**Hand-over after the visit to the parcel carrier**

They run their own sorting centres and repair the machines in their own workshops. They need an AC servo motor for belt-driven carriages, about 5,000 a year. All axes are horizontal, so nothing has to be held when the power is off.

- Duty: 3 kW continuous, 14.3 N m at 2000 rpm, 42.9 N m peak, from their 380 V three-phase drives. Air up to 40 °C, no forced air. The motor bolts to a metal plate 400 mm square and 20 mm thick.
- Position: absolute, 23 bits a turn, with turns still counted after a power cut. Carriages creep into position, so cogging must stay under 0.1 N m peak to peak.
- Machine side, fixed: 130 mm square servo face, spigot 110 h7 and 6 mm high, four M8 bolts on a 145 mm circle. The bolts are driven from behind the face. Shaft 22 h6, tip 55 mm from the face, 6 mm key, M6 thread in the end.
- Shaft load: 686 N of belt pull at the middle of the 22 mm length, and 196 N pushing into the motor. Bearings should last 20,000 hours at 2000 rpm.
- Cables, fixed: their plugs fit YD28 sockets, four-pin for power and seven-pin for position. Both must be reached from the same side.
- Room: 230 mm behind the face, and 130 mm above the shaft axis with transport caps on. One fitter lifts it, so 12.5 kg at most.
- Dust and hose water: IP65.
- Repair: the position sensor must come off without disturbing the shaft. Bearings and shaft seal must be replaceable in a workshop.

Shorter motors with the same face will follow, so new tooling should serve them too.

We are a motor works with our own presses and winding machines. A press delivers one piece per stroke.

**Design reasoning**

**1. What the brief asks of the structure**

14.3 N m at 2000 rpm (209 rad/s) is 3.0 kW. The hard cases are:
- **Belt pull.** The bearing centres lie 11.5 and 150 mm behind the face, and the pull acts 31.5 mm ahead of it. The front bearing carries 686 × 181.5 / 138.5 = 899 N, the rear one 213 N.
- **Peak torque.** 42.9 N m passes through key, shaft, magnets, stator, housing and flange.
- **Heat.** I estimate 280 W of loss at rated load, with no fan.

**2. An active part that fits the frame**

The rotor is 68.6 mm across and 100 mm long. Rated torque is then a shear of 14.3 / (2π × 0.0343² × 0.1) = 19 kPa at its surface, reasonable without a fan. The air gap is 0.7 mm.

The stator has twelve teeth with one coil on each, and the rotor has ten poles. A distributed winding would have crossing coil heads and need more length; these stand 10 mm off the stack. Eight poles would also work with twelve slots, but cogging then repeats every 15°, against 6° for ten poles. Turning half the rotor by half that period cancels the main part. With ten poles this is 3° and costs about 1 % of torque; with eight it is 7.5° and costs over 3 %.

Each coil has 69 turns of 0.85 mm wire, and each phase has two parallel branches. At 7.8 A a wire carries 3.9 / 0.57 = 6.9 A/mm². I estimate 1.84 N m per ampere, so 7.8 A gives 14.3 N m, and peak torque takes about 25 A, as the steel begins to saturate.

**3. A housing that is cut to length**

A die-cast body would need a new die for every motor length. Bare laminations between tie rods would leave 199 joints to seal. I choose a 6063-T6 extrusion, sawn to 146 mm, so shorter motors need only a shorter cut. Its corner recesses run the full length and let a key reach the M8 bolts. A 13 mm bolt head clears the barrel by 72.5 − 65 − 6.5 = 1.0 mm. Grooves add cooling surface.

The stator is 0.2 mm larger than its 120 mm bore, and the housing goes on at 180 °C. Aluminium outgrows steel, so at 110 °C about 0.08 mm of grip is left. That is roughly 3 MPa of pressure, good for several hundred newton metres, so there is no key.

**4. Which bearing is fixed**

At 110 °C the housing outgrows the shaft by about 138.5 × 11.4e-6 × 90 = 0.14 mm. If the rear bearing were fixed, that would move the shaft's tip. So the front 6205 is fixed and the rear 6204 floats against a 90 N wave washer.

With a catalogue rating of 14 kN, the 6205 lasts (14,000 / 899)³ = 3,800 million turns, or 31,000 hours at 2000 rpm. The 196 N push, less the washer's 90 N, is too small beside 899 N to shorten that.

An aluminium seat opens about 0.04 mm more than the steel ring when hot, so a fit alone cannot hold the front ring. A 2 mm steel plate clamps it, sprung by 0.2 mm. In the rear seat an O-ring stops the floating ring from creeping.

**5. Shaft and rotor**

The shaft is 42CrMo4. Taking only the 18.5 mm circle left under the keyway, peak torque gives about 35 MPa of shear. Belt pull gives about 19 MPa of bending at the front bearing. Even four times these, for the sharpest groove, are 140 and 76 MPa; quenched and tempered 42CrMo4 bears over 200 in alternating torsion and about 400 in rotating bending. The key sees 42.9 / 0.011 = 3,900 N, about 50 MPa on its hub side.

Forty magnets are bonded to flats on the core and banded with glass tape. Each 12 g magnet pulls outward with only 17 N at 2000 rpm; the band is there in case a hot bond lets go.

**6. Two sockets on one side**

Both sockets behind the motor would add at least 39 mm to its 209 mm, which breaks the 230 mm limit. The power socket therefore stands on the housing, over the stator's rear end. Its tail and solder cups reach 9 mm below its flange, while the wall is only 5 to 6 mm thick under its middle, so it needs a hollow pedestal. The leads drop through a hole behind the stack to a ring-shaped board that joins the coils. The encoder socket sits on the encoder's cover. Horizontal axes need no brake, so four power pins are enough.

**7. Keeping water out and carrying earth**

The joints of flange, shield and cover are each a register in a bore, with an O-ring squeezed by 20 %. Gaskets lie between metal rails that stop the screws at the same squeeze; under the power socket and its pedestal they also carry the earth. The shaft seal's open side faces outward, toward the water. All rubber is FKM, for the heat.

**8. An encoder that must come off alone**

The encoder is a bought 23-bit multi-turn unit on a 9 mm taper, with one central screw and a leaf spring on two screws. The taper's slope of 0.05 a side is less than the friction of brass on steel, about 0.1 or more, so the hub stays locked when the screws are out. It is therefore ordered with an M5 thread, through which the central M4 screw passes. With all three screws out, an M5 x 25 screw turned into it presses on the shaft and pushes the hub off. The centre in the shaft's end is 5.4 mm wide, so the screw bears inside it, and its tip is ground to the same 60° to keep its thread from burring. The central screw is tightened to 2 N m and pulls with about 2,500 N; freeing the hub takes less, because the slope then helps. Even 2,500 N on the 3 mm of thread is 2,500 / (π × 4.5 × 3 / 2) = 118 MPa of shear, and brass bears about 200. Its wires loop round it, so the cover comes off before the plug is pulled. Two notches under the cover's foot take a screwdriver, because the O-ring grips.

**Making**

- Housing: extruded, sawn, bored in one chucking, drilled and tapped, painted.
- Flange, shield, cover, pedestal: A380 die castings with draft, machined only on fitting faces. All serve the shorter motors.
- Laminations: 200 stator and 200 rotor sheets of 0.5 mm M400-50A. The rotor sheet could come out of the stator's bore, but our presses deliver one piece per stroke, so each has its own strip and die.
- End insulators: PPS-GF40 mouldings, one tool for both ends. Slot liners and wedges: PPSU profile cut to length.
- Shaft: turned, milled, hardened under the seal, ground between centres.
- Small pieces: bearing plate stamped from S355, balance rings turned from aluminium tube, a four-layer FR4 board, FKM gaskets moulded or die-cut.
- Bought: bearings, seal, O-rings, magnets, wire, encoder, sockets, screws.

**Assembly**

1. Weld the stator stack; fit liners, insulators and pins; wind; add wedges and board; solder, test, varnish.
2. Shrink the housing on. Fit the earth lug, pedestal and power socket, then solder and tie the leads through the open rear.
3. Press the shaft into the core, bond and band the magnets, balance, and press on the rear bearing.
4. Clamp the front bearing in the flange, press the shaft through, fit circlip and seal, and guide the rotor into the stator.
5. Fit the shield, encoder, cover and encoder socket.

To change the bearings, the key, the encoder and the seal come off first, then the circlip behind the seal, which passes the flange's 36 mm throat. The rotor leaves forward with the flange, and the rear bearing is pulled off the tail. The shaft is then pressed back out of the front bearing, whose plate unscrews from behind. The removed seal is replaced.

**Check against the brief**

- 3 kW, 14.3 and 42.9 N m from 380 V: to be tested. The current and torque figures are estimates.
- Continuous duty at 40 °C: to be tested, and the tightest point. I expect about 145 °C in the class F winding, and 111 °C at an encoder rated for 115 °C. The housing reaches about 110 °C and must be guarded from touch, which is not met yet: the hot-surface label on its side warns, but keeps no hand off. Before release we must settle with the carrier a guard on their machine that lets the air through, with its openings and its distance from the housing, and run the heat test with it on. There is no temperature sensor; overload protection is left to the drive, and we must ask the carrier whether theirs provides it.
- Cogging under 0.1 N m: to be tested; estimate 0.02.
- Absolute position: 23 bits a turn, met by the encoder. Turn counting through a power cut is open: it needs a 3.6 V battery in the outside cable, and the carrier has yet to say whether theirs has one.
- Face, shaft, bolt access and sockets: met (spigot 110 h7 x 6, 9 mm holes on 145; shaft 22 h6, tip at 55, 6 mm key, M6; YD28 with four and seven pins, both on top), though a plain M8 washer, 16 mm across, has no room beside the barrel.
- Shaft loads: met, at 76 MPa of bending where the steel bears about 400; the 196 N push hangs on a circlip whose groove bears about 7,000 N.
- Bearing life of 20,000 h: met for fatigue, at 31,000 h. Grease life at 105 to 110 °C is to be tested.
- Length 230 mm: met, 209 over the rear cap. Height 130 mm: met, 117.5 over the cap's tab.
- Mass 12.5 kg: met, about 11.
- IP65: to be tested, first at the encoder socket, where the gasket bears on only 1.5 mm in places.
- Repair: met for the seal, which comes out forward over the 22 mm shaft once the key is off. To be tested for the encoder: its jacking thread should free the hub with the shaft in place, at 118 MPa where brass bears about 200. Its offset must be stored again afterwards. Not met yet for the bearings, which need the encoder off first and a guide to draw out the magnetic rotor. The guide has still to be worked out: it must hold the shaft at both ends against the magnets' pull, so that the rotor keeps clear of a bore only 0.7 mm away, until it has travelled the 100 mm of the stack. Before release we must supply it to the carrier's workshops; drawing out the rotor with it is to be tested. The power leads have no slack, so changing the power socket means opening the rear and unsoldering. That keeps loose wire away from the rotor, but whether it suits the carrier's workshops is still to be asked.
- Tooling for shorter motors: met, as extrusion, castings, sheet dies and insulator mould do not depend on the length.
- 5,000 a year: not shown. The sheets alone take 400 × 5,000 = 2 million strokes; the hours on our presses and winding machines must be worked out before release.

The model still lacks the guard, the guide for the rotor and the M5 screw with its ground tip.

design.py (build123d, millimetres) builds the pieces and their assembly, and ends with product, the parts list, where each made piece names the folder of its shop programs. Its other words: bodies: what moves as one, the first standing still; joins: how the copies of a body hold; joints: a tree, each at 0 in the pose drawn; cables: drawn only; order: each copy with the way it comes from, and how far; show: about six seconds of the product at work; stands: false if it is held, hung or bolted down; mounted: what a wall, door or bench holds; in_place: wound, tied or threaded where it sits; carries: the load of its use; yearly: how many are made in a year; spec: the ratings, loads, sizes and flows of such a product; drives: what moves each axis; tools: tool points with their payload. Part 1 of 2:

FILE: design.py
"""AC servo motor, 130 mm frame: 3 kW, 14.3 N m at 2000 rpm, 380 V, with a 23-bit absolute encoder."""

import math

from build123d import *


# The round pieces are built along z, the motor's axis, with y up. A station (_Z) is measured from the mounting face toward the shaft's tip.

# Frame
FRAME = 130
HALF = FRAME / 2
BAND = 85  # width of the housing's four sides, between the corner recesses
BAND_R = 1.2
GROOVE_W, GROOVE_FIRST, GROOVE_PITCH = 2.2, 18.2, 4.1
GROOVE_DEEP = 3
GROOVES_FREE_SIDE, GROOVES_SCREW_SIDE = 4, 3
FLANK_GROOVE_W, FLANK_GROOVE_AT = 3, (4.5, 10.5)  # from the side's face
LIP_R = 0.4
TIE_R, TIE_ANGLE = 68, 30  # the four screws at each end of the housing
DOWEL_D, DOWEL_L, DOWEL_R, FRONT_DOWEL_ANGLE, REAR_DOWEL_ANGLE = 3, 10, 69.5, 149, 329  # they clock flange and shield
DOWEL_TIGHT, DOWEL_FREE, DOWEL_PILOT, DOWEL_REAM, DOWEL_DRILL = 2.98, 3.2, 2.8, 5.5, 6.5

# Die castings
DRAFT_OUT, DRAFT_IN = 1.5, 3
STOCK = 0.6  # on faces that are machined
CAST_R = 1.2
WALL = 3

# Threads: pitch, tap drill, clearance hole
THREAD = {3: (0.5, 2.5, 3.4), 4: (0.7, 3.3, 4.5), 5: (0.8, 4.2, 5.5), 6: (1, 5, 6.6)}
DRILL_POINT = 140

# Registers, each with a greased O-ring squeezed by 20 %
FRONT_REGISTER_D, REAR_REGISTER_D, COVER_REGISTER_D = 121, 118, 68
REGISTER_L, REGISTER_PLAY, REGISTER_WALL = 7, 0.08, 3.7
CORD, GLAND_W, GLAND_DEEP, GLAND_AT = 1.5, 2.15, 1.2, 3.8
LEAD_IN = 0.8
RAMP_L, RAMP_H = 2, 0.55  # the 15 degree mouth of a bore that an O-ring enters

# Front flange: IEC-style servo face, spigot 110 h7, four M8 bolts on a circle of 145
FLANGE_T, EAR_T, CORNER_CUT = 14, 12, 14
BOLT_CIRCLE, BOLT_HOLE = 145, 9
BOLT_CORE, FLANGE_WALL, FLANGE_R = 7.4, 2.8, 1.5  # the cored bolt holes, the wall of the register, and the fillets
CORE_POCKET = ((62, -16, 2), (48, -40.5, 2), (62, -40.5, 2))  # pockets thin the heavy places from behind: one in each corner
DOWEL_POCKET = ((-62, 16, 1.5), (-48, 40.5, 1.5), (-56.4, 40.5, 1.5), (-56.4, 33.5, 2), (-62, 30, 1.5))  # a narrower one beside the dowel
RIM_SLOT_R, RIM_SLOT_W, RIM_SLOT_ARCS = 62.7, 2.3, ((-15, 7), (8, 16), (37, 10))  # round the register: start and span
EAR_POCKET_D, EAR_POCKET_AT = 4.6, (59.8, 45.1)
HUB_SLOT_R, HUB_SLOT_W, HUB_SLOT_ARC, HUB_SLOTS = 23.1, 3, 31, 8  # in the bearing's shoulder
CORE_POCKET_Z, RIM_SLOT_Z, HUB_SLOT_Z = -4.5, -8, 0.5
SPIGOT_D, SPIGOT_H, SPIGOT_PLAY = 110, 6, 0.02
RECESS_D, HUB_D = 102, 65
RECESS_FLOOR_Z, WEB_T = -2, 4
RIB_W, RIB_TOP_Z, RIBS = 3, 4.5, 4
RIB_SUNK = 0.1  # their fillets run out so far under the floor of the recess
POCKET_W, POCKET_DEEP, POCKET_LIP_R = 13, 9, 2
INNER_HUB_D, INNER_RIBS, INNER_RIB_Z, PLATE_BOSS_D = 61, 8, -13, 7
SEAL_D, SEAL_OD, SEAL_W = 25, 40, 7  # DIN 3760
SEAL_Z = SPIGOT_H - 0.5
GARTER_D, GARTER_WIRE, GARTER_AT = 29.6, 1.6, 5  # the spring round its lip
THROAT_D, THROAT_Z, RELIEF_D = 36, -3.2, 45

# Bearings 6205-2RS and 6204-2RS: bore, outside, width; the front one is clamped, the rear one floats
FRONT_BEARING, REAR_BEARING = (25, 52, 15), (20, 47, 14)
FRONT_SEAT_D, REAR_SEAT_D = FRONT_BEARING[1] + 0.01, REAR_BEARING[1] + 0.02  # H6 and G6
FRONT_BEARING_Z, REAR_BEARING_Z = -4, -143  # their front faces
CREEP_GROOVE_D = 49.5  # an O-ring in the rear seat, squeezed by 17 %, keeps the floating ring centred and from creeping round
BALL_SHARE = 0.147  # a ball's radius, of outside less bore
PLATE_Z = FRONT_BEARING_Z - FRONT_BEARING[2]
PLATE_OD, PLATE_ID, PLATE_T, PLATE_SCREW_R = 69.5, 45, 2, 30
PLATE_NIP = 0.2  # the outer ring stands so far out of the hub, and the plate springs on it
WAVE_OD, WAVE_ID, WAVE_T, WAVE_H = 46.6, 39.2, 0.6, 2.2  # 3.9 high when free
WAVE_Z = REAR_BEARING_Z - REAR_BEARING[2] - WAVE_H
SHIM_OD, SHIM_ID, SHIM_T = 46.8, 37, 0.5  # keeps the wave washer off the aluminium, and sets its height
CLIP_T, CLIP_B, CLIP_LUG, CLIP_WIDE, CLIP_GAP, CLIP_HOLE = 1.2, 3, 4.4, 4, 4.2, 2  # DIN 471, 25
CLIP_GROOVE_D, CLIP_GROOVE_W = 23.9, 1.3

# Housing and rear shield
HOUSING_L = 146
REAR_Z = -FLANGE_T - HOUSING_L
TIE_THREAD, TIE_DRILL = 12, 15
SHIELD_T, SHIELD_EDGE_R = 5, 1.1
BOSS_D, SHIELD_HOLE, SHIELD_RIBS, SHIELD_RIB_H = 57, 19, 8, 5

# Encoder cover
COVER_Z = REAR_Z - SHIELD_T
COVER_D, COVER_L, COVER_EDGE_R = 71, 43, 2
COVER_ROOM_D, COVER_FOOT, COVER_FOOT_T, COVER_SCREW_R = 64.4, 76, 4, 44
PRY_W, PRY_DEEP, PRY_AT = 8, 1.5, 16  # two notches under the foot take a screwdriver
SEAT_W, SEAT_Y = 39, 61
WELL_HALF, WELL_POST = 16, 12.4

# Sockets: YD28 flange receptacles
SOCKET_SQUARE, SOCKET_T, SOCKET_CORNER_R, SOCKET_PITCH = 39, 3.5, 3.5, 31
SOCKET_THREAD_D, SOCKET_BORE, SOCKET_H, SOCKET_TAIL_D, SOCKET_TAIL = 33, 26, 19.5, 27, 5
SOCKET_HOLE, INSERT_D, PIN_R, CUP_L = 28, 24, 6.5, 4
POWER_SOCKET_Z, ENCODER_SOCKET_Z = -134, -189
CAP_D, CAP_RIM_D, CAP_H, CAP_TAB = 36.4, 40, 21, (6.5, 4, 2)
CAP_BORE = SOCKET_THREAD_D - 0.08

# Each gasket lies between two rails, on which the screws draw metal to metal: they set its squeeze at 20 %, and carry the earth
GASKET_T, GASKET_SET, RAIL_W, GASKET_PLAY = 1.5, 1.2, 1.2, 0.2
SOCKET_BED = SOCKET_SQUARE / 2 - RAIL_W  # from the middle to a rail

# Pedestal
PEDESTAL_H, PEDESTAL_SLOPE, PEDESTAL_R = 26, 23, 3
PEDESTAL_TOP = 39.6
LEAD_HOLE, LEAD_HOLE_Z = 14, -143
SLEEVE_D, SLEEVE_BORE, SLEEVE_L = 14.3, 11, 6  # the gasket's grommet in the lead hole
EARTH_X, EARTH_Z, SPOT_D, SPOT_DEEP = PIN_R, -114.5, 9, 0.3  # the earth screw, on a bare spot face, clear of the pedestal's sloping wall
LUG_B, LUG_T, LUG_END, LUG_TUBE, LUG_BORE, LUG_BARREL = 8, 1.6, 14, 4.2, 2.6, 7

# Stator: 12 slots, one coil on each tooth
SHEET_T, SHEETS = 0.5, 200
STACK_L = SHEET_T * SHEETS
STACK_Z = -28
STACK_REAR_Z = STACK_Z - STACK_L
STATOR_D, STATOR_BORE = 120, 70
STATOR_SHRINK = 0.2  # the housing goes on at 180 C; at its working 110 C, 0.08 is left, which holds over ten times the peak torque
SLOTS, TOOTH_W, SLOT_MOUTH, SLOT_NECK, SLOT_FOOT, SLOT_R = 12, 10, 3, 36.3, 38, 0.5
SLOT_BACK = 52.5  # along a tooth, and square to it
HALF_SLOT = 180 / SLOTS
NOTCH_W, NOTCH_FLOOR, NOTCH_DEEP = 4, 2, 1.2
LINER_T, LINER_OUT, LINER_R, LINER_PLAY = 0.35, 2.5, 0.2, 0.05
WEDGE_W, WEDGE_TOP, WEDGE_BLADE, WEDGE_TIP, WEDGE_OUT = 6, 38.2, 1, 53.8, 6
SADDLE_T, GUARD_AT, GUARD_T, GUARD_W, GUARD_H = 3, 35.8, 2.2, (13.6, 9.8), 9.5
RIM_R, RIM_T, RIM_H, RIM_FOOT_R = 54.4, 2, 10.5, 57.5
STOP_W, STOP_R, STOP_PLAY = 2, 58.3, 0.5  # ribs on the insulator, which stand just off the flange's register; the gate's vestige on one clears the housing
POST_D, POST_H, POST_R, POST_ANGLES = 4.6, 13, 54.7, (0, 120, 240)  # the board is screwed to these
POST_SCREW, POST_PILOT, POST_DEEP = (2.2, 6.5), 1.8, 6
TERMINAL_AT = (54.2, 6)  # a coil's two pins: along the tooth and to each side
TERMINAL_D, TERMINAL_L, TERMINAL_IN, TERMINAL_BOSS = 1.2, 9.5, 3.5, 3.2
TERMINAL_PLAY = 0.1  # the pins are set in epoxy: a tight one would split the filled plastic
TURNS, WIRE_D = 69, 0.85  # 0.92 over the enamel: they fill 65 % of a coil's 71 mm2
COIL_FROM, COIL_TO, COIL_GAP = 38.3, 51.9, 1.5  # a lane of 2.9 stays free for the 2.2 needle, and then takes the wedge
BOARD_OD, BOARD_ID, BOARD_T = 116, 66, 1.6
TERMINAL_HOLE, PHASE_HOLE, POST_HOLE, STRAP_HOLE = 1.5, 1.9, 2.4, 3
LEAD_ANGLE = 5 * HALF_SLOT  # the slot that faces the lead hole
PHASE_R, PHASE_SPREAD = 36, 28
STRAP_R, STRAP_PITCH, STRAP_W, STRAP_T, STRAP_HEAD = 54.5, 6.2, 2.5, 1, (5, 3.6, 4.7)  # the tie that binds the leads to the board

# Rotor: 10 poles of four magnets each
POLES, MAGNETS_IN_ROW = 10, 4
MAGNET_W, MAGNET_SEAT, MAGNET_D = 16.5, 29.8, 68
MAGNET_L = STACK_L / MAGNETS_IN_ROW
CORE_D, CORE_BORE, CORE_TIGHT = 63.6, 30, 0.05
CORE_HOLE, CORE_HOLE_R, CORE_HOLES = 7, 22.5, 5
TAB_W, TAB_H = 4, 1.8
SKEW = 3  # between the two halves of the core: half of the cogging's period of 360 / 60, which cancels it
DIMPLE_D, DIMPLE_H, DIMPLE_R, DIMPLE_TIGHT = 2.5, 0.25, 18.7, 0.02  # half-shears, which lock each sheet in the next
BANDAGE_T = 0.3
RING_D, RING_T, RING_TIGHT = 66, 4, 0.08  # half of the grip is left at 120 C
RING_BORE = CORE_BORE + CORE_TIGHT - RING_TIGHT
RING_RELIEF_D, RING_RELIEF = 42, 0.4  # clears the dimples of the last sheet

# Shaft: 22 h6 with a DIN 6885 keyway
SHAFT_D, SHAFT_TIP_Z, SHAFT_STEP_Z, SHAFT_STEP_R = 22, 55, 8, 0.5
KEY_B, KEY_L, KEY_SUNK, KEY_ANGLE, KEY_JACK_AT = 6, 40, 3.5, 54, 4
KEYWAY_W, KEYWAY_L = KEY_B - 0.03, 41  # P9
TIP_THREAD, TIP_DRILL = 20, 24  # M6
SHOULDER_D, COLLAR_D, NECK_D, TAIL_D = 31, 34, 25, 17
SEAT_TIGHT, LAND_UNDER, SHAFT_UNDER = 0.01, 0.04, 0.006  # k5, h9 and h6
UNDERCUT_W, UNDERCUT_DEEP = CLIP_GROOVE_W, 0.25
TAPER_D, TAPER_Z, TAPER_L, TAPER = 9, -168, 11, 1 / 10
TAIL_THREAD, TAIL_DRILL = 9, 12  # M4

# Encoder
PUSH_FIT = 0.03  # the grip of the plug, and the sockets' inserts and pins
ENCODER_D, ENCODER_L, ENCODER_HUB_D = 40, 25, 14
WING_R, WING_T, WING_W, WING_BOSS_H = 25, 0.3, 7, 4
WING_Z = COVER_Z - WING_BOSS_H
ENCODER_GAP, ENCODER_SEAT = 2, 15  # from the wings to the case, and to the seat of the central screw
ENCODER_JACK = 5  # an M5 thread in the hub: the central M4 screw passes through it, and an M5 screw pushes the hub off the taper
PLUG, PLUG_ANGLE, PLUG_AT, PLUG_IN, PLUG_PITCH = (7, 4, 10), 215, 15, 4.5, 1.25

# Wires over their insulation, 1.5 and 0.14 mm2, and where their slack lies
LEAD_D, SIGNAL_D = 2.3, 0.9
LEAD_RISE_R, LEAD_ARCH, LEAD_FLAT = 50.7, 7.3, 10.2  # where a phase lead leaves the board, and the height and length of its arch
SIGNAL_LOOP_R = 29

# Labels
LABEL_L, LABEL_W, LABEL_T, LABEL_R = 48, 32, 0.1, 2
RATING_Z = -62

MIN_Z = (Align.CENTER, Align.CENTER, Align.MIN)
MAX_Z = (Align.CENTER, Align.CENTER, Align.MAX)


def lean(height, degrees):
    return abs(height) * math.tan(math.radians(degrees))


def polar(radius, degrees):
    return radius * math.cos(math.radians(degrees)), radius * math.sin(math.radians(degrees))


def swung(x, y, degrees):
    return polar(math.hypot(x, y), math.degrees(math.atan2(y, x)) + degrees)


def four(radius, first):
    return [polar(radius, first + 90 * k) for k in range(4)]


def both_sides(corners):
    """Corners on one side of the x axis, and back along the other."""
    return [*corners, *[(x, -y, *r) for x, y, *r in corners[::-1]]]


def shifted(corners, gap):
    """An open row of corners, moved by gap to its right."""
    points = [Vector(c[:2]) for c in corners]
    normals = [(b - a).normalized().cross(Vector(0, 0, 1)) for a, b in zip(points, points[1:])]
    moved = [p + (m + n) * gap / (1 + m.dot(n)) for p, m, n in zip(points, [normals[0], *normals], [*normals, normals[-1]])]
    return [(p.X, p.Y) for p in moved]


def outline(corners, plane=Plane.XY):
    """A face from corners (x, y), or (x, y, radius) where one is rounded."""
    with BuildSketch(plane) as sketch:
        Polygon(*[c[:2] for c in corners], align=None)
        for x, y, radius in (c for c in corners if len(c) > 2):
            fillet(sketch.vertices().sort_by_distance((x, y, 0))[0], radius)
    return sketch.sketch


def turned(corners):
    """A body of revolution about z from corners (r, z)."""
    with BuildPart() as body:
        revolve(outline(corners, Plane.XZ), Axis.Z)
    return body.part


def drilled(d, depth):
    """What a drill takes, from z = 0 downward."""
    return turned([(0, 0), (d / 2, 0), (d / 2, -depth), (0, -depth - lean(d / 2, 90 - DRILL_POINT / 2))])


def tapped(size, depth, drill_depth):
    """A blind thread with its tap drill, from z = 0 downward."""
    with BuildPart() as hole:
        add(drilled(THREAD[size][1], drill_depth))
        Cylinder(size / 2, depth, align=MAX_Z)
    return hole.part


def boss(d, height, draft=DRAFT_IN):
    """A drafted boss that stands on z = 0."""
    return turned([(0, 0), (d / 2 + lean(height, draft), 0), (d / 2, height, 0.5), (0, height)])


def dowel_hole():
    """Drilled and reamed, from z = 0 downward."""
    with BuildPart() as hole:
        add(drilled(DOWEL_PILOT, DOWEL_DRILL))
        Cylinder(DOWEL_TIGHT / 2, DOWEL_REAM, align=MAX_Z)
    return hole.part


def rib(start, end, floor, top):
    """A drafted rib along x with a round crest, filleted into the floor."""
    root, under = RIB_W / 2 + lean(top - floor, DRAFT_IN), floor + math.copysign(1, floor - top)
    half = [(RIB_W / 2, top, 1), (root, floor, CAST_R), (root + 2 * CAST_R, floor), (root + 2 * CAST_R, under)]
    with BuildPart() as body:
        extrude(outline([*half, *[(-y, *rest) for y, *rest in half[::-1]]], Plane.YZ.offset(start)), end - start, dir=(1, 0, 0))
    return body.part


def register(d, face, way):
    """The turned outside of a register, from its shoulder at z = face: O-ring groove and lead-in."""
    r, root = (d - REGISTER_PLAY) / 2, d / 2 - GLAND_DEEP
    steps = [(r, 0), (r, GLAND_AT - GLAND_W / 2), (root, GLAND_AT - GLAND_W / 2), (root, GLAND_AT + GLAND_W / 2), (r, GLAND_AT + GLAND_W / 2),
             (r, REGISTER_L - LEAD_IN), (r - LEAD_IN / 2, REGISTER_L)]
    return [(x, face + way * z) for x, z in steps]


def cross_outline(z=0, inset=0):
    """The outline that housing, flange and shield share: four flat sides on a circle."""
    with BuildSketch(Plane.XY.offset(z)) as sketch:
        Circle(HALF - inset)
        RectangleRounded(FRAME - 2 * inset, BAND - 2 * inset, BAND_R)
        RectangleRounded(BAND - 2 * inset, FRAME - 2 * inset, BAND_R)
        fillet([v for v in sketch.vertices() if abs(math.hypot(v.X, v.Y) - HALF + inset) < 0.001 and min(abs(v.X), abs(v.Y)) > 1], BAND_R)
    return sketch.sketch


def cross_plate(z0, z1, inset=0):
    with BuildPart() as plate:
        loft([cross_outline(z0, inset), cross_outline(z1, inset + lean(z1 - z0, DRAFT_OUT))], ruled=True)
    return plate.part


# Housing: z = 0 at its rear end

FRONT_DOWEL, REAR_DOWEL = polar(DOWEL_R, FRONT_DOWEL_ANGLE), polar(DOWEL_R, REAR_DOWEL_ANGLE)
EXTRUDED_BORE = REAR_REGISTER_D - 2
STATOR_SHOULDER = STACK_REAR_Z - REAR_Z
SOCKET_HOLES = [(x * SOCKET_PITCH / 2, y * SOCKET_PITCH / 2) for x, y in ((1, 1), (-1, 1), (-1, -1), (1, -1))]
HOUSING_BORE = [(FRONT_REGISTER_D / 2 + RAMP_H, HOUSING_L), (FRONT_REGISTER_D / 2, HOUSING_L - RAMP_L),
                (FRONT_REGISTER_D / 2, HOUSING_L - REGISTER_L - 0.5), (STATOR_D / 2, HOUSING_L - REGISTER_L - 2),
                (STATOR_D / 2, STATOR_SHOULDER), (REAR_REGISTER_D / 2, STATOR_SHOULDER), (REAR_REGISTER_D / 2, RAMP_L), (REAR_REGISTER_D / 2 + RAMP_H, 0)]


def groove(width):
    """A cooling groove that sinks from x = 0 toward -x, with round lips and a round floor."""
    w = width / 2
    return outline([(1, w + 1), (0, w + 1), (0, w, LIP_R), (-GROOVE_DEEP, w, 0.8), (-GROOVE_DEEP, -w, 0.8), (0, -w, LIP_R), (0, -w - 1), (1, -w - 1)])


def housing_section():
    side_groove, flank_groove = groove(GROOVE_W), groove(FLANK_GROOVE_W)
    with BuildSketch() as section:
        add(cross_outline())
        for side in range(4):
            first = side % 2  # top and bottom keep a wider flat, for the pedestal
            rows = [GROOVE_FIRST + k * GROOVE_PITCH for k in range(first, GROOVES_SCREW_SIDE)]
            rows += [-GROOVE_FIRST - k * GROOVE_PITCH for k in range(first, GROOVES_FREE_SIDE)]
            with Locations(Rot(0, 0, 90 * side)):
                with Locations(*[(HALF, y) for y in rows]):
                    add(side_groove, mode=Mode.SUBTRACT)
                with Locations(*[Location((HALF - at, way * BAND / 2), way * 90) for at in FLANK_GROOVE_AT for way in (1, -1)]):
                    add(flank_groove, mode=Mode.SUBTRACT)
        Circle(EXTRUDED_BORE / 2, mode=Mode.SUBTRACT)
    return section.sketch


def make_housing():
    with BuildPart() as housing:
        extrude(housing_section(), HOUSING_L, dir=(0, 0, 1))
        add(turned([(0, HOUSING_L), *HOUSING_BORE, (0, 0)]), mode=Mode.SUBTRACT)
        for z, flip, dowel in ((HOUSING_L, 0, FRONT_DOWEL), (0, 180, REAR_DOWEL)):
            with Locations(*[Location((x, y, z), (flip, 0, 0)) for x, y in four(TIE_R, TIE_ANGLE)]):
                add(tapped(5, TIE_THREAD, TIE_DRILL), mode=Mode.SUBTRACT)
            with Locations(Location((*dowel, z), (flip, 0, 0))):
                add(dowel_hole(), mode=Mode.SUBTRACT)
        with BuildSketch(Plane.XZ.offset(-HALF)):  # under the pedestal
            with Locations((0, LEAD_HOLE_Z - REAR_Z)):
                Circle(LEAD_HOLE / 2)
            with Locations((EARTH_X, EARTH_Z - REAR_Z)):
                Circle(4 / 2)
            with Locations(*[(x, POWER_SOCKET_Z - REAR_Z + z) for x, z in SOCKET_HOLES]):  # tapped right through the 7 mm wall; the screws enter by 5.1
                Circle(3 / 2)
        extrude(amount=HALF / 4, mode=Mode.SUBTRACT)
        with Locations(Location((EARTH_X, HALF, EARTH_Z - REAR_Z), (-90, 0, 0))):
            Cylinder(SPOT_D / 2, SPOT_DEEP, align=MAX_Z, mode=Mode.SUBTRACT)
    return housing.part


# Front flange: z = 0 on the mounting face

WEB_Z = RECESS_FLOOR_Z - WEB_T
SEAL_FLOOR_Z = SEAL_Z - SEAL_W
HUB_END_Z = PLATE_Z + PLATE_NIP
FLANGE_FACE = [(SEAL_OD / 2 + LEAD_IN / 2, SPIGOT_H), (SPIGOT_D / 2 - 0.5, SPIGOT_H), ((SPIGOT_D - SPIGOT_PLAY) / 2, SPIGOT_H - 0.5), ((SPIGOT_D - SPIGOT_PLAY) / 2, 0)]
SEAL_BORE = [(SEAL_OD / 2 + LEAD_IN / 2, SPIGOT_H), (SEAL_OD / 2, SPIGOT_H - LEAD_IN), (SEAL_OD / 2, SEAL_FLOOR_Z), (THROAT_D / 2, SEAL_FLOOR_Z)]
FRONT_SEAT = [(FRONT_SEAT_D / 2 + LEAD_IN / 2, HUB_END_Z), (FRONT_SEAT_D / 2, HUB_END_Z + LEAD_IN), (FRONT_SEAT_D / 2, FRONT_BEARING_Z),
              (RELIEF_D / 2, FRONT_BEARING_Z), (RELIEF_D / 2 - LEAD_IN, THROAT_Z), (THROAT_D / 2, THROAT_Z)]
PLATE_THREAD, PLATE_DRILL = 7.5, 9.5


def flange_outline(z):
    half = HALF - lean(z + EAR_T, DRAFT_OUT)
    corners = [(half, half - CORNER_CUT), (half - CORNER_CUT, half)]
    return outline([(*swung(x, y, 90 * k), BAND_R) for k in range(4) for x, y in corners], Plane.XY.offset(z))


def screw_pocket():
    """The pocket of one flange screw, open to the +x side."""
    x, y = polar(TIE_R, TIE_ANGLE)
    levels = []
    for z in (-POCKET_DEEP, SPIGOT_H / 2):
        w, side = POCKET_W / 2 + lean(z + POCKET_DEEP, DRAFT_IN), HALF - lean(z + POCKET_DEEP, DRAFT_IN)
        flare = POCKET_LIP_R
        levels.append(outline([(side + 3, y + w + 3), (side, y + w + flare), (side - flare, y + w, 2), (x - w, y + w, w - 0.2),
                               (x - w, y - w, w - 0.2), (side - flare, y - w, 2), (side, y - w - flare), (side + 3, y - w - 3)], Plane.XY.offset(z)))
    with BuildPart() as pocket:
        loft(levels, ruled=True)
    return pocket.part


def flange_pockets():
    pad, shoulder, (x, y) = -FLANGE_T - STOCK, FRONT_BEARING_Z - STOCK - FLANGE_R, EAR_POCKET_AT
    arc = lambda radius, start, span: Edge.make_circle(radius, start_angle=start, end_angle=start + span)
    with BuildPart() as pockets:
        with BuildSketch(Plane.XY.offset(pad)):
            with PolarLocations(0, 3, 270, 270):
                add(outline(CORE_POCKET))
            add(outline(DOWEL_POCKET))
        extrude(amount=CORE_POCKET_Z - pad, dir=(0, 0, 1), taper=DRAFT_IN)
        with BuildSketch(Plane.XY.offset(pad)):
            with PolarLocations(0, 4):
                for start, span in RIM_SLOT_ARCS:
                    SlotArc(arc(RIM_SLOT_R, start, span), RIM_SLOT_W)
                with Locations((x, y), (y, x)):
                    Circle(EAR_POCKET_D / 2)
        extrude(amount=RIM_SLOT_Z - pad, dir=(0, 0, 1), taper=DRAFT_IN)
        with BuildSketch(Plane.XY.offset(shoulder)):
            with PolarLocations(0, HUB_SLOTS):
                SlotArc(arc(HUB_SLOT_R, -HUB_SLOT_ARC / 2, HUB_SLOT_ARC), HUB_SLOT_W)
        extrude(amount=HUB_SLOT_Z - shoulder, dir=(0, 0, 1), taper=DRAFT_IN)
    return pockets.part


def flange_casting():
    top, rear, hub_end, pad = SPIGOT_H + STOCK, -FLANGE_T - REGISTER_L - STOCK, PLATE_Z - STOCK, -FLANGE_T - STOCK
    wall, slope = FRONT_REGISTER_D / 2 - FLANGE_WALL, lean(top - RECESS_FLOOR_Z, DRAFT_IN)
    seal, seat = SEAL_OD / 2 - STOCK, FRONT_BEARING[1] / 2 - STOCK
    with BuildPart() as casting:
        loft([flange_outline(-EAR_T), flange_outline(STOCK)], ruled=True)
        add(cross_plate(-EAR_T, pad))
        add(turned([(0, top), (SPIGOT_D / 2 + STOCK, top), (SPIGOT_D / 2 + STOCK + lean(top, DRAFT_OUT), 0), (0, 0)]))
        add(turned([(0, -EAR_T), (FRONT_REGISTER_D / 2 + STOCK + lean(rear + EAR_T, DRAFT_OUT), -EAR_T), (FRONT_REGISTER_D / 2 + STOCK, rear), (0, rear)]))
        add(turned([(HUB_D / 2, top), (HUB_D / 2 + slope, RECESS_FLOOR_Z, FLANGE_R), (RECESS_D / 2 - slope, RECESS_FLOOR_Z, FLANGE_R), (RECESS_D / 2, top)]), mode=Mode.SUBTRACT)
        add(turned([(0, rear), (wall, rear), (wall - lean(rear - WEB_Z, DRAFT_IN), WEB_Z, FLANGE_R), (INNER_HUB_D / 2 + lean(hub_end - WEB_Z, DRAFT_IN), WEB_Z, FLANGE_R),
                    (INNER_HUB_D / 2, hub_end), (seat, hub_end), (seat - lean(hub_end - FRONT_BEARING_Z, DRAFT_IN), FRONT_BEARING_Z - STOCK, FLANGE_R),
                    (THROAT_D / 2 - STOCK - 0.3, FRONT_BEARING_Z - STOCK), (THROAT_D / 2 - STOCK, SEAL_FLOOR_Z + STOCK),
                    (seal - lean(SEAL_W, DRAFT_IN), SEAL_FLOOR_Z + STOCK, 1), (seal, top), (0, top)]), mode=Mode.SUBTRACT)
        with PolarLocations(0, RIBS, 45):
            add(rib(HUB_D / 2 - 1, RECESS_D / 2 + 1, RECESS_FLOOR_Z - RIB_SUNK, RIB_TOP_Z))
        with PolarLocations(0, INNER_RIBS):
            add(rib(INNER_HUB_D / 2 - 1, wall + 1, WEB_Z, INNER_RIB_Z))
        with Locations(*[Location((x, y, WEB_Z + 1), (180, 0, 0)) for x, y in four(PLATE_SCREW_R, 45)]):
            add(boss(PLATE_BOSS_D, WEB_Z + 1 - hub_end))
        with PolarLocations(0, 4):
            add(screw_pocket(), mode=Mode.SUBTRACT)
        with Locations(*[(x, y, -EAR_T) for x, y in four(BOLT_CIRCLE / 2, 45)]):
            Cone(BOLT_CORE / 2, BOLT_CORE / 2 + lean(EAR_T + STOCK, DRAFT_IN), EAR_T + STOCK, align=MIN_Z, mode=Mode.SUBTRACT)
        add(flange_pockets(), mode=Mode.SUBTRACT)
    return casting.part


def make_front_flange():
    rear = -FLANGE_T - REGISTER_L
    with BuildPart() as flange:
        add(flange_casting())
        add(turned([(0, FRAME), (0, SPIGOT_H), *FLANGE_FACE, (FRAME, 0), (FRAME, FRAME)]), mode=Mode.SUBTRACT)
        add(turned([(FRAME, -FLANGE_T), *register(FRONT_REGISTER_D, -FLANGE_T, -1), (RECESS_D / 2, rear), (RECESS_D / 2, -FRAME), (FRAME, -FRAME)]), mode=Mode.SUBTRACT)
        add(turned([(0, SPIGOT_H), *SEAL_BORE, *FRONT_SEAT[::-1], (RECESS_D / 2, HUB_END_Z), (RECESS_D / 2, -FRAME), (0, -FRAME)]), mode=Mode.SUBTRACT)
        with Locations(*four(BOLT_CIRCLE / 2, 45)):
            Hole(BOLT_HOLE / 2)
        with Locations(*four(TIE_R, TIE_ANGLE)):
            Hole(THREAD[5][2] / 2)
        with Locations(*[Location((x, y, HUB_END_Z), (180, 0, 0)) for x, y in four(PLATE_SCREW_R, 45)]):
            add(tapped(3, PLATE_THREAD, PLATE_DRILL), mode=Mode.SUBTRACT)
        with Locations(Location((*FRONT_DOWEL, -FLANGE_T), (180, 0, 0))):
            add(drilled(DOWEL_FREE, DOWEL_REAM), mode=Mode.SUBTRACT)
    return flange.part


def make_bearing_plate():
    with BuildPart() as plate:
        with BuildSketch():
            Circle(PLATE_OD / 2)
            Circle(PLATE_ID / 2, mode=Mode.SUBTRACT)
            with Locations(*four(PLATE_SCREW_R, 45)):
                Circle(THREAD[3][2] / 2, mode=Mode.SUBTRACT)
        extrude(amount=PLATE_T)
    return plate.part


# Rear shield: z = 0 on the housing's rear end

BOSS_H, WAVE_SEAT = REAR_BEARING_Z - REAR_Z, WAVE_Z - SHIM_T - REAR_Z
REAR_SEAT = [(REAR_SEAT_D / 2 + LEAD_IN / 2, BOSS_H), (REAR_SEAT_D / 2, BOSS_H - LEAD_IN), (REAR_SEAT_D / 2, WAVE_SEAT), (SHIELD_HOLE / 2, WAVE_SEAT)]
COVER_THREAD, COVER_DRILL, COVER_BOSS_D, COVER_BOSS_H = 8.5, 11, 9, 8.5
WING_THREAD, WING_DRILL, WING_BOSS_D = 6, 7.6, 7
WINGS = [(WING_R, 0), (-WING_R, 0)]
CREEP_AT = BOSS_H - REAR_BEARING[2] / 2


def shield_casting():
    top, back, boss_top = REGISTER_L + STOCK, -SHIELD_T - STOCK, BOSS_H + STOCK
    outer, inner, seat = REAR_REGISTER_D / 2 + STOCK, REAR_REGISTER_D / 2 - REGISTER_WALL, REAR_BEARING[1] / 2 - STOCK
    ring, ring_in, floor = COVER_REGISTER_D / 2 + STOCK, COVER_REGISTER_D / 2 - REGISTER_WALL, -1
    with BuildPart() as casting:
        add(cross_plate(STOCK, -SHIELD_T))
        fillet(casting.faces().sort_by(Axis.Z)[0].edges(), SHIELD_EDGE_R)
        add(cross_plate(-SHIELD_T, back, SHIELD_EDGE_R + STOCK))
        add(turned([(0, 0), (outer + lean(top, DRAFT_OUT), 0), (outer, top), (BOSS_D / 2 + 5, top), (BOSS_D / 2 + 5, boss_top), (0, boss_top)]))
        add(turned([(0, back), (ring + lean(REGISTER_L, DRAFT_OUT), back), (ring, back - REGISTER_L), (0, back - REGISTER_L)]))
        add(turned([(BOSS_D / 2, boss_top), (BOSS_D / 2 + lean(boss_top - floor, DRAFT_IN), floor, CAST_R), (inner - lean(top - floor, DRAFT_IN), floor, CAST_R),
                    (inner, top), (inner, boss_top)]), mode=Mode.SUBTRACT)
        add(turned([(0, boss_top), (seat, boss_top), (seat - lean(BOSS_H, DRAFT_IN), WAVE_SEAT + STOCK, CAST_R), (SHIELD_HOLE / 2 - STOCK, WAVE_SEAT + STOCK),
                    (SHIELD_HOLE / 2 - STOCK - lean(SHIELD_T + WAVE_SEAT, DRAFT_IN), -SHIELD_T), (ring_in - lean(top, DRAFT_IN), -SHIELD_T, CAST_R),
                    (ring_in, back - REGISTER_L), (0, back - REGISTER_L)]), mode=Mode.SUBTRACT)
        with PolarLocations(0, SHIELD_RIBS):
            add(rib(BOSS_D / 2 - 1, inner + 1, floor, SHIELD_RIB_H))
        with Locations(*[(x, y, floor - 1) for x, y in four(COVER_SCREW_R, 45)]):
            add(boss(COVER_BOSS_D, COVER_BOSS_H - floor + 1))
        with Locations(*[Location((x, y, -SHIELD_T + 1), (180, 0, 0)) for x, y in WINGS]):
            add(boss(WING_BOSS_D, WING_BOSS_H + STOCK + 1))
    return casting.part


def make_rear_shield():
    clear, end = COVER_SCREW_R + COVER_BOSS_D, -SHIELD_T - REGISTER_L
    with BuildPart() as shield:
        add(shield_casting())
        add(turned([(FRAME, 0), *register(REAR_REGISTER_D, 0, 1), (clear, REGISTER_L), (clear, FRAME), (FRAME, FRAME)]), mode=Mode.SUBTRACT)
        add(turned([(0, FRAME), (clear, FRAME), (clear, BOSS_H), *REAR_SEAT, (SHIELD_HOLE / 2, -FRAME), (0, -FRAME)]), mode=Mode.SUBTRACT)
        add(turned([(FRAME, -SHIELD_T), *register(COVER_REGISTER_D, -SHIELD_T, -1), (0, end), (0, -FRAME), (FRAME, -FRAME)]), mode=Mode.SUBTRACT)
        with Locations((0, 0, -SHIELD_T - WING_BOSS_H)):  # the encoder's bosses are faced with the register
            Cylinder(WING_R + WING_BOSS_D / 2 + STOCK, REGISTER_L, align=MAX_Z, mode=Mode.SUBTRACT)
        with Locations((0, 0, CREEP_AT)):
            Cylinder(CREEP_GROOVE_D / 2, GLAND_W, mode=Mode.SUBTRACT)
        with Locations(*four(TIE_R, TIE_ANGLE)):
            Hole(THREAD[5][2] / 2)
        with Locations(REAR_DOWEL):
            Hole(DOWEL_FREE / 2)
        with Locations(*[Location((x, y, -SHIELD_T), (180, 0, 0)) for x, y in four(COVER_SCREW_R, 45)]):
            add(tapped(4, COVER_THREAD, COVER_DRILL), mode=Mode.SUBTRACT)
        with Locations(*[Location((x, y, -SHIELD_T - WING_BOSS_H), (180, 0, 0)) for x, y in WINGS]):
            add(tapped(3, WING_THREAD, WING_DRILL), mode=Mode.SUBTRACT)
    return shield.part


# Encoder cover: z = 0 on the shield

SEAT_AT = ENCODER_SOCKET_Z - COVER_Z
SEAT_THREAD, SEAT_DRILL = 6.5, 8.5  # from the floor of the gasket's bed
SEAT_POCKET, SEAT_POCKET_Y, SEAT_POCKET_DEEP = (34, 20), 46.5, 5.3  # lightens the seat
PRY_NOTCHES = [(COVER_FOOT / 2, -PRY_AT), (-COVER_FOOT / 2, PRY_AT)]
COVER_BORE = [(COVER_REGISTER_D / 2 + RAMP_H, 0), (COVER_REGISTER_D / 2, -RAMP_L), (COVER_REGISTER_D / 2, -REGISTER_L - 0.3), (COVER_ROOM_D / 2 + 0.4, -REGISTER_L - 1.7)]


def well_outline(half, post, front, plane):
    """The room under a socket: a cross, which leaves a post in each corner for the screws."""
    side = [(front, post, CAST_R), (post, post, CAST_R), (post, half, CAST_R), (-post, half, CAST_R), (-post, post, CAST_R), (-half, post, CAST_R)]
    return outline(both_sides(side), plane)


def socket_well():
    """The room under the encoder socket, which a slide forms along y."""
    levels = [(y, math.copysign(lean(SEAT_Y - y, 2), SEAT_Y - y)) for y in (COVER_ROOM_D / 2 - 8, SEAT_Y + COVER_L)]
    with BuildPart() as well:
        loft([well_outline(WELL_HALF - d, WELL_POST - d, WELL_HALF - d, Plane((0, y, SEAT_AT), (1, 0, 0), (0, 1, 0))) for y, d in levels], ruled=True)
    return well.part


def cover_room():
    """The inside, which the core forms along z."""
    floor = WALL - COVER_L
    return turned([(0, STOCK), (COVER_ROOM_D / 2 + lean(floor, DRAFT_OUT), STOCK), (COVER_ROOM_D / 2, floor, CAST_R), (0, floor)])


def cover_casting():
    grow = lean(COVER_L + STOCK, DRAFT_OUT)
    with BuildPart() as casting:
        add(turned([(0, STOCK), (COVER_D / 2 + grow, STOCK), (COVER_D / 2, -COVER_L, COVER_EDGE_R), (0, -COVER_L)]))
        with BuildSketch(Plane.XY.offset(STOCK)):  # the foot
            RectangleRounded(COVER_FOOT, COVER_FOOT, 6.5)
        extrude(amount=-COVER_FOOT_T - STOCK, taper=DRAFT_OUT)
        loft([outline([(-w, COVER_D / 4), (w, COVER_D / 4), (w, top, 1.5), (-w, top, 1.5)], Plane.XY.offset(z))  # the socket's seat
              for z, w, top in ((STOCK, SEAT_W / 2 + grow, SEAT_Y + STOCK + grow), (-COVER_L, SEAT_W / 2, SEAT_Y + STOCK))], ruled=True)
        add(cover_room(), mode=Mode.SUBTRACT)
        add(socket_well(), mode=Mode.SUBTRACT)
        with BuildSketch(Plane.XY.offset(STOCK)):
            with Locations((0, SEAT_POCKET_Y)):
                RectangleRounded(*SEAT_POCKET, 3)
        extrude(amount=-SEAT_POCKET_DEEP, taper=DRAFT_IN + 2, mode=Mode.SUBTRACT)
    return casting.part


def make_encoder_cover():
    with BuildPart() as cover:
        add(cover_casting())
        add(turned([(0, 1), (FRAME, 1), (FRAME, 0), *COVER_BORE, (0, COVER_BORE[-1][1])]), mode=Mode.SUBTRACT)
        split(bisect_by=Plane.XZ.offset(-SEAT_Y), keep=Keep.TOP)
        with Locations((0, SEAT_Y, SEAT_AT)):
            Box(2 * SOCKET_BED, 2 * GASKET_SET, FRAME, mode=Mode.SUBTRACT)
        with Locations(*four(COVER_SCREW_R, 45)):
            Hole(THREAD[4][2] / 2)
        with Locations(*PRY_NOTCHES):
            Cylinder(PRY_W / 2, PRY_DEEP, align=MAX_Z, mode=Mode.SUBTRACT)
        with Locations(*[Location((x, SEAT_Y - GASKET_SET, SEAT_AT + z), (-90, 0, 0)) for x, z in SOCKET_HOLES]):
            add(tapped(3, SEAT_THREAD, SEAT_DRILL), mode=Mode.SUBTRACT)
    return cover.part


# Pedestal: z = 0 on the housing, under the middle of the socket; x toward the flange

FOOT_SIDE = PEDESTAL_TOP / 2 + lean(PEDESTAL_H, DRAFT_OUT)
FOOT_FRONT = PEDESTAL_TOP / 2 + lean(PEDESTAL_H, PEDESTAL_SLOPE)
FOOT_BED = FOOT_SIDE - RAIL_W
ROOF_Z = PEDESTAL_H - GASKET_SET - WALL


def pedestal_outline(z, inset=0):
    down = PEDESTAL_H - z
    side, front = PEDESTAL_TOP / 2 + lean(1, DRAFT_OUT) * down - inset, PEDESTAL_TOP / 2 + lean(1, PEDESTAL_SLOPE) * down - inset / math.cos(math.radians(PEDESTAL_SLOPE))
    return outline([(x, y, PEDESTAL_R) for x, y in ((front, side), (-side, side), (-side, -side), (front, -side))], Plane.XY.offset(z))


def pedestal_casting():
    grow, front = lean(ROOF_Z + STOCK, DRAFT_OUT), FOOT_FRONT - WALL / math.cos(math.radians(PEDESTAL_SLOPE))
    with BuildPart() as room:
        loft([well_outline(WELL_HALF + grow, WELL_POST + grow - 0.4, front + lean(STOCK, PEDESTAL_SLOPE), Plane.XY.offset(-STOCK)),
              well_outline(WELL_HALF, WELL_POST - 0.4, front - lean(ROOF_Z, PEDESTAL_SLOPE), Plane.XY.offset(ROOF_Z))], ruled=True)
        fillet(room.edges().group_by(Axis.Z)[-1], 0.8)
    with BuildPart() as casting:
        loft([pedestal_outline(-STOCK), pedestal_outline(PEDESTAL_H + STOCK)], ruled=True)
        add(room.part, mode=Mode.SUBTRACT)
        add(turned([(0, PEDESTAL_H + STOCK), (SOCKET_HOLE / 2 + lean(WALL + STOCK, 5), PEDESTAL_H + STOCK), (SOCKET_HOLE / 2, ROOF_Z), (0, ROOF_Z)]), mode=Mode.SUBTRACT)
    return casting.part


def make_pedestal():
    with BuildPart() as pedestal:
        add(pedestal_casting())
        Box(FRAME, FRAME, PEDESTAL_H, align=MIN_Z, mode=Mode.INTERSECT)
        for z, bed in ((0, FOOT_BED), (PEDESTAL_H, SOCKET_BED)):
            with Locations((0, 0, z)):
                Box(FRAME, 2 * bed, 2 * GASKET_SET, mode=Mode.SUBTRACT)
        with Locations(*SOCKET_HOLES):
            Hole(THREAD[3][2] / 2)
    return pedestal.part


# Gaskets: z = 0 on the underside

GASKET_HOLE, GASKET_WEB, GASKET_WAIST, GASKET_R = 3.2, 3.2, 11, 1
SLEEVE_AT = LEAD_HOLE_Z - POWER_SOCKET_Z
PEG_D, PEG_H, PEG_PITCH = 3, 3, (21.6, 29.6)  # in the corners of the pedestal's room, with 0.2 of play
NOTCH_AT = (SOCKET_PITCH - GASKET_HOLE) / 2
SOCKET_GASKET_QUARTER = [(SOCKET_SQUARE / 2, NOTCH_AT, GASKET_R), (NOTCH_AT, NOTCH_AT, GASKET_HOLE / 2), (NOTCH_AT, SOCKET_BED - GASKET_PLAY, GASKET_R)]
SOCKET_GASKET = both_sides([*SOCKET_GASKET_QUARTER, *[(-x, y, r) for x, y, r in SOCKET_GASKET_QUARTER[::-1]]])


def make_pedestal_gasket():
    """Its window frees the earth lug; its sleeve lines the lead hole; its four pegs locate the pedestal."""
    side, window = FOOT_BED - GASKET_PLAY, FOOT_FRONT - GASKET_WEB
    sleeve = [(SLEEVE_BORE / 2, GASKET_T, 0.6), (SLEEVE_D / 2, GASKET_T), (SLEEVE_D / 2, 0.8 - SLEEVE_L), (SLEEVE_D / 2 - 0.5, -SLEEVE_L), (SLEEVE_BORE / 2, -SLEEVE_L, 0.6)]
    with BuildPart() as gasket:
        with BuildSketch():
            add(outline(both_sides([(-FOOT_SIDE, side, PEDESTAL_R), (FOOT_FRONT, side, PEDESTAL_R)])))
            add(outline(both_sides([(0, GASKET_WAIST, 2), (window, GASKET_WAIST, 2)])), mode=Mode.SUBTRACT)
            with Locations(*SOCKET_HOLES):
                Circle(GASKET_HOLE / 2, mode=Mode.SUBTRACT)
            with Locations((SLEEVE_AT, 0)):
                Circle(SLEEVE_D / 2, mode=Mode.SUBTRACT)
        extrude(amount=GASKET_T)
        with Locations((SLEEVE_AT, 0)):
            add(turned(sleeve))
        with Locations((0, 0, GASKET_T)):
            with GridLocations(*PEG_PITCH, 2, 2):
                Cylinder(PEG_D / 2, PEG_H, align=MIN_Z)
        chamfer(gasket.edges().group_by(Axis.Z)[-1], LEAD_IN)
    return gasket.part


def make_socket_gasket():
    """The four screws stand in its notched corners."""
    with BuildPart() as gasket:
        with BuildSketch():
            add(outline(SOCKET_GASKET))
            Circle(SOCKET_HOLE / 2, mode=Mode.SUBTRACT)
        extrude(amount=GASKET_T, dir=(0, 0, 1))
    return gasket.part


def make_label():
    with BuildPart() as label:
        with BuildSketch():
            RectangleRounded(LABEL_L, LABEL_W, LABEL_R)
        extrude(amount=LABEL_T)
    return label.part


# Stator: a tooth lies along x, a slot half a pitch further on


def flank(x, gap=0):
    """Half the width of a slot at x along its middle, gap off the teeth."""
    return lean(x, HALF_SLOT) - (TOOTH_W / 2 + gap) / math.cos(math.radians(HALF_SLOT))


SLOT_HALF = [(SLOT_NECK, SLOT_MOUTH / 2), (SLOT_FOOT, flank(SLOT_FOOT)), swung(SLOT_BACK, -TOOTH_W / 2, HALF_SLOT)]
SLOT_WALL = [*SLOT_HALF, (SLOT_BACK / math.cos(math.radians(HALF_SLOT)), 0), *[(x, -y) for x, y in SLOT_HALF[::-1]]]
SLOT = [(STATOR_BORE / 2 - 2, SLOT_MOUTH / 2), *SLOT_WALL[:2], *[(x, y, SLOT_R) for x, y in SLOT_WALL[2:-2]], *SLOT_WALL[-2:], (STATOR_BORE / 2 - 2, -SLOT_MOUTH / 2)]
NOTCH_HALF = [(STATOR_D / 2 + NOTCH_DEEP, NOTCH_W - NOTCH_FLOOR / 2), (STATOR_D / 2 - NOTCH_DEEP, NOTCH_FLOOR / 2)]
NOTCH = both_sides(NOTCH_HALF)
NOTCHES = SLOTS // 2
STOP_H = -FLANGE_T - REGISTER_L - STACK_Z - STOP_PLAY
POSTS = [polar(POST_R, a) for a in POST_ANGLES]
TERMINALS = [[swung(TERMINAL_AT[0], way * TERMINAL_AT[1], 2 * HALF_SLOT * k) for way in (-1, 1)] for k in range(SLOTS)]
PHASE_PADS = [polar(PHASE_R, LEAD_ANGLE + way * PHASE_SPREAD) for way in (1, 0, -1)]
STRAP_HOLES = [swung(STRAP_R, way * STRAP_PITCH / 2, LEAD_ANGLE) for way in (1, -1)]
LINER_L = STACK_L + 2 * LINER_OUT


def make_stator_lamination():
    with BuildPart() as sheet:
        with BuildSketch():
            Circle((STATOR_D + STATOR_SHRINK) / 2)
            Circle(STATOR_BORE / 2, mode=Mode.SUBTRACT)
            with PolarLocations(0, SLOTS, HALF_SLOT):
                add(outline(SLOT), mode=Mode.SUBTRACT)
            with PolarLocations(0, NOTCHES):  # the stack is welded along these
                add(outline(NOTCH), mode=Mode.SUBTRACT)
        extrude(amount=SHEET_T)
    return sheet.part


def make_slot_liner():
    """A folded channel, whose lips lie on the teeth's shoes."""
    faces = []
    for gap, radius in ((LINER_PLAY, LINER_R + LINER_T), (LINER_PLAY + LINER_T, LINER_R)):
        first, *folds, last = shifted(SLOT_WALL, gap)
        faces.append([first, *[(x, y, radius) for x, y in folds], last])
    with BuildPart() as liner:
        extrude(outline(faces[0] + faces[1][::-1]), LINER_L, dir=(0, 0, 1))
    return liner.part


def make_slot_wedge():
    """Its foot shuts the slot's mouth behind the liner's lips; its blade parts the two coils, out to where their heads turn away."""
    (x0, y0), (x1, y1) = shifted(SLOT_WALL, LINER_PLAY + LINER_T)[:2]
    on_lip = lambda y: (x0 + (x1 - x0) * (y - y0) / (y1 - y0), y)
    half = [on_lip(SLOT_MOUTH / 2), on_lip(WEDGE_W / 2), (WEDGE_TOP, WEDGE_W / 2, 0.3), (WEDGE_TOP, WEDGE_BLADE / 2, 0.5), (WEDGE_TIP, WEDGE_BLADE / 2, 0.4)]
    with BuildPart() as wedge:
        extrude(outline(both_sides(half)), STACK_L + 2 * WEDGE_OUT, dir=(0, 0, 1))
    return wedge.part

def make_end_insulator():
    """Its saddles lie on the teeth, between the ends of the slot liners, which centre and clock it. At the rear its bosses take the pins and the board."""
    slope = lean(RIM_H, 1)
    with BuildPart() as tooth:
        extrude(outline([(-TOOTH_W / 2 + 0.2, 0), (TOOTH_W / 2 - 0.2, 0), (TOOTH_W / 2 - 0.2, SADDLE_T, 1), (-TOOTH_W / 2 + 0.2, SADDLE_T, 1)], Plane.YZ.offset(GUARD_AT + 0.5)),
                RIM_R + 0.5 - GUARD_AT, dir=(1, 0, 0))
        loft([outline(both_sides([(GUARD_AT + d, GUARD_W[0] / 2 - 2 * d), (GUARD_AT + GUARD_T - d, GUARD_W[1] / 2 - d)]), Plane.XY.offset(z))
              for z, d in ((0, 0), (GUARD_H, lean(GUARD_H, 1)))], ruled=True)
        loft([outline(both_sides([(RIM_R + 1, STOP_W / 2 - d), (STOP_R - d, STOP_W / 2 - d)]), Plane.XY.offset(z)) for z, d in ((0, 0), (STOP_H, lean(STOP_H, 1)))], ruled=True)
        with Locations(*TERMINALS[0]):
            Cone(TERMINAL_BOSS / 2 + lean(RIM_H, 0.5), TERMINAL_BOSS / 2, RIM_H, align=MIN_Z)
    with BuildPart() as insulator:
        add(turned([(RIM_R, 0), (RIM_FOOT_R, 0), (RIM_FOOT_R, 1.5), (RIM_R + RIM_T + slope, 1.5, 0.5), (RIM_R + RIM_T, RIM_H), (RIM_R + slope, RIM_H)]))
        with PolarLocations(0, SLOTS):
            add(tooth.part)
        with Locations(*POSTS):
            add(boss(POST_D, POST_H, 1))
        with Locations(*[(x, y, POST_H) for x, y in POSTS]):
            Cone(POST_PILOT / 2 - lean(POST_DEEP, 0.5), POST_PILOT / 2, POST_DEEP, align=MAX_Z, mode=Mode.SUBTRACT)
        with Locations(*[(x, y, RIM_H) for pair in TERMINALS for x, y in pair]):
            Hole((TERMINAL_D + TERMINAL_PLAY) / 2, TERMINAL_IN)
    return insulator.part


def make_coil():
    """z = 0 on the stack's rear face, where each end of the wire takes two turns round its pin."""
    half, length, corner = TOOTH_W / 2 + LINER_PLAY + LINER_T, STACK_L + 2 * SADDLE_T, SADDLE_T - LINER_OUT
    with BuildPart() as coil:
        for x in (COIL_FROM, COIL_TO):
            depth = lean(x, HALF_SLOT) - COIL_GAP - half
            with BuildSketch(Plane.YZ.offset(x)):
                with Locations((0, -STACK_L / 2)):
                    RectangleRounded(2 * (half + depth), length + 2 * depth, corner + depth)
        loft(ruled=True)
        for x, y in TERMINALS[0]:
            start, end = Vector(COIL_TO - 3, y, RIM_H - 2), Vector(x - (TERMINAL_D + WIRE_D) / 2, y, RIM_H + 1.5 * WIRE_D)
            with Locations(Plane(start, z_dir=end - start)):
                Cylinder(WIRE_D / 2, (end - start).length, align=MIN_Z)
            with Locations((x, y, RIM_H + WIRE_D / 4)):
                Cylinder(TERMINAL_D / 2 + WIRE_D, 2 * WIRE_D, align=MIN_Z)
                Cylinder(TERMINAL_D / 2, 2 * WIRE_D, align=MIN_Z, mode=Mode.SUBTRACT)
        with BuildSketch(Plane.YZ):
            with Locations((0, -STACK_L / 2)):
                RectangleRounded(2 * half, length, corner)
        extrude(amount=STATOR_D, mode=Mode.SUBTRACT)
    return coil.part


def make_terminal_pin():
    """Its point finds the hole in the board."""
    r = TERMINAL_D / 2
    with BuildPart() as pin:
        revolve(outline([(0, 0), (r - 0.2, 0), (r, 0.4), (r, TERMINAL_L - 1), (r - 0.45, TERMINAL_L), (0, TERMINAL_L)], Plane.XZ), Axis.Z)
    return pin.part


def make_connection_board():
    with BuildPart() as board:
        with BuildSketch():
            Circle(BOARD_OD / 2)
            Circle(BOARD_ID / 2, mode=Mode.SUBTRACT)
            with Locations(*[end for ends in TERMINALS for end in ends]):
                Circle(TERMINAL_HOLE / 2, mode=Mode.SUBTRACT)
            with Locations(*STRAP_HOLES):
                Circle(STRAP_HOLE / 2, mode=Mode.SUBTRACT)
            with Locations(*PHASE_PADS):
                Circle(PHASE_HOLE / 2, mode=Mode.SUBTRACT)
            with Locations(*POSTS):
                Circle(POST_HOLE / 2, mode=Mode.SUBTRACT)
        extrude(amount=BOARD_T)
    return board.part


# Rotor: the keyways lie toward +y; the shaft's z = 0 is in the mounting face

SHAFT_END_Z = TAPER_Z - TAPER_L
COLLAR_Z = STACK_Z + RING_T
CORE_END_Z = STACK_REAR_Z - RING_T - 1
TAIL_Z = REAR_BEARING_Z - REAR_BEARING[2] - 1
CORE_KEYWAY_W, CORE_KEYWAY_DEEP = TAB_W + 0.1, TAB_H + 0.2
DIMPLES = [polar(DIMPLE_R, 90 + 360 * k / CORE_HOLES) for k in range(CORE_HOLES)]
CENTRE_D = {6: 8, 4: 5.4}  # the 60 degree centres at the mouths of the end threads


def shaft_outline(stock=0):
    """(r, z) from the tip to the encoder's end; stock is left on the seats that are ground."""
    tip, land, core = (SHAFT_D - SHAFT_UNDER) / 2, (SEAL_D - LAND_UNDER) / 2, (CORE_BORE + CORE_TIGHT) / 2
    front, rear, cone = (FRONT_BEARING[0] + SEAT_TIGHT) / 2, (REAR_BEARING[0] + SEAT_TIGHT) / 2, (TAPER_D - TAPER * TAPER_L) / 2

    def lead(r, z, radial, axial):
        """A chamfer, from the end face at z to the seat."""
        return [(r - radial, z), (r + stock, z + axial * (1 + stock / radial))]

    return [*lead(tip, SHAFT_TIP_Z, 0.8, -0.8), (tip + stock, SHAFT_STEP_Z), *lead(land, SHAFT_STEP_Z, 0.6, -1.2),
            (land + stock, FRONT_BEARING_Z + CLIP_GROOVE_W), (front + stock, FRONT_BEARING_Z), (front + stock, PLATE_Z), (SHOULDER_D / 2, PLATE_Z),
            (SHOULDER_D / 2, PLATE_Z - 1.5), (COLLAR_D / 2, PLATE_Z - 3), (COLLAR_D / 2, COLLAR_Z),
            (core + stock, COLLAR_Z), *lead(core, CORE_END_Z, 0.5, 1)[::-1], (NECK_D / 2, CORE_END_Z - 1.5), (NECK_D / 2, REAR_BEARING_Z),
            (rear + stock, REAR_BEARING_Z), *lead(rear, TAIL_Z, 0.5, 1)[::-1], (TAIL_D / 2, TAIL_Z - 1), (TAIL_D / 2, TAPER_Z + 4),
            (TAPER_D / 2 + stock, TAPER_Z), *lead(cone + TAPER * 0.15, SHAFT_END_Z, 0.3, 0.3)[::-1]]


# Grooves: diameter, front flank, width. The circlip's, and run-outs for the wheel at three shoulders
SHAFT_GROOVES = [(CLIP_GROOVE_D, FRONT_BEARING_Z + CLIP_GROOVE_W, CLIP_GROOVE_W), (FRONT_BEARING[0] - 2 * UNDERCUT_DEEP, PLATE_Z + UNDERCUT_W, UNDERCUT_W),
                 (CORE_BORE - 2 * UNDERCUT_DEEP, COLLAR_Z, UNDERCUT_W), (REAR_BEARING[0] - 2 * UNDERCUT_DEEP, REAR_BEARING_Z, UNDERCUT_W)]


def make_shaft():
    with BuildPart() as shaft:
        revolve(outline([(0, SHAFT_TIP_Z), *shaft_outline(), (0, SHAFT_END_Z)], Plane.XZ), Axis.Z)
        fillet(shaft.edges().filter_by(GeomType.CIRCLE).filter_by_position(Axis.Z, SHAFT_STEP_Z, SHAFT_STEP_Z).sort_by(SortBy.RADIUS)[0], SHAFT_STEP_R)
        for d, z, width in SHAFT_GROOVES:
            add(turned([(d / 2, z), (COLLAR_D, z), (COLLAR_D, z - width), (d / 2, z - width)]), mode=Mode.SUBTRACT)
        for size, z, flip, depth, drill_depth in ((6, SHAFT_TIP_Z, 0, TIP_THREAD, TIP_DRILL), (4, SHAFT_END_Z, 180, TAIL_THREAD, TAIL_DRILL)):
            with Locations(Location((0, 0, z), (flip, 0, 0))):
                add(tapped(size, depth, drill_depth), mode=Mode.SUBTRACT)
                Cone(1, CENTRE_D[size] / 2, lean(CENTRE_D[size] / 2 - 1, 60), align=MAX_Z, mode=Mode.SUBTRACT)
        with BuildSketch(Plane.XZ.offset(KEY_SUNK - SHAFT_D / 2)):
            with Locations((0, SHAFT_TIP_Z)):
                SlotOverall(2 * KEYWAY_L, KEYWAY_W, rotation=90)
        extrude(amount=-KEY_B, mode=Mode.SUBTRACT)
        with BuildSketch(Plane.XZ.offset(CORE_KEYWAY_DEEP - CORE_BORE / 2)):  # for the tabs of the rotor laminations
            with Locations((0, (STACK_Z + CORE_END_Z) / 2 - 1)):
                SlotOverall(STACK_Z - CORE_END_Z + 2 + CORE_KEYWAY_W, CORE_KEYWAY_W, rotation=90)
        extrude(amount=-KEY_B, mode=Mode.SUBTRACT)
    return shaft.part
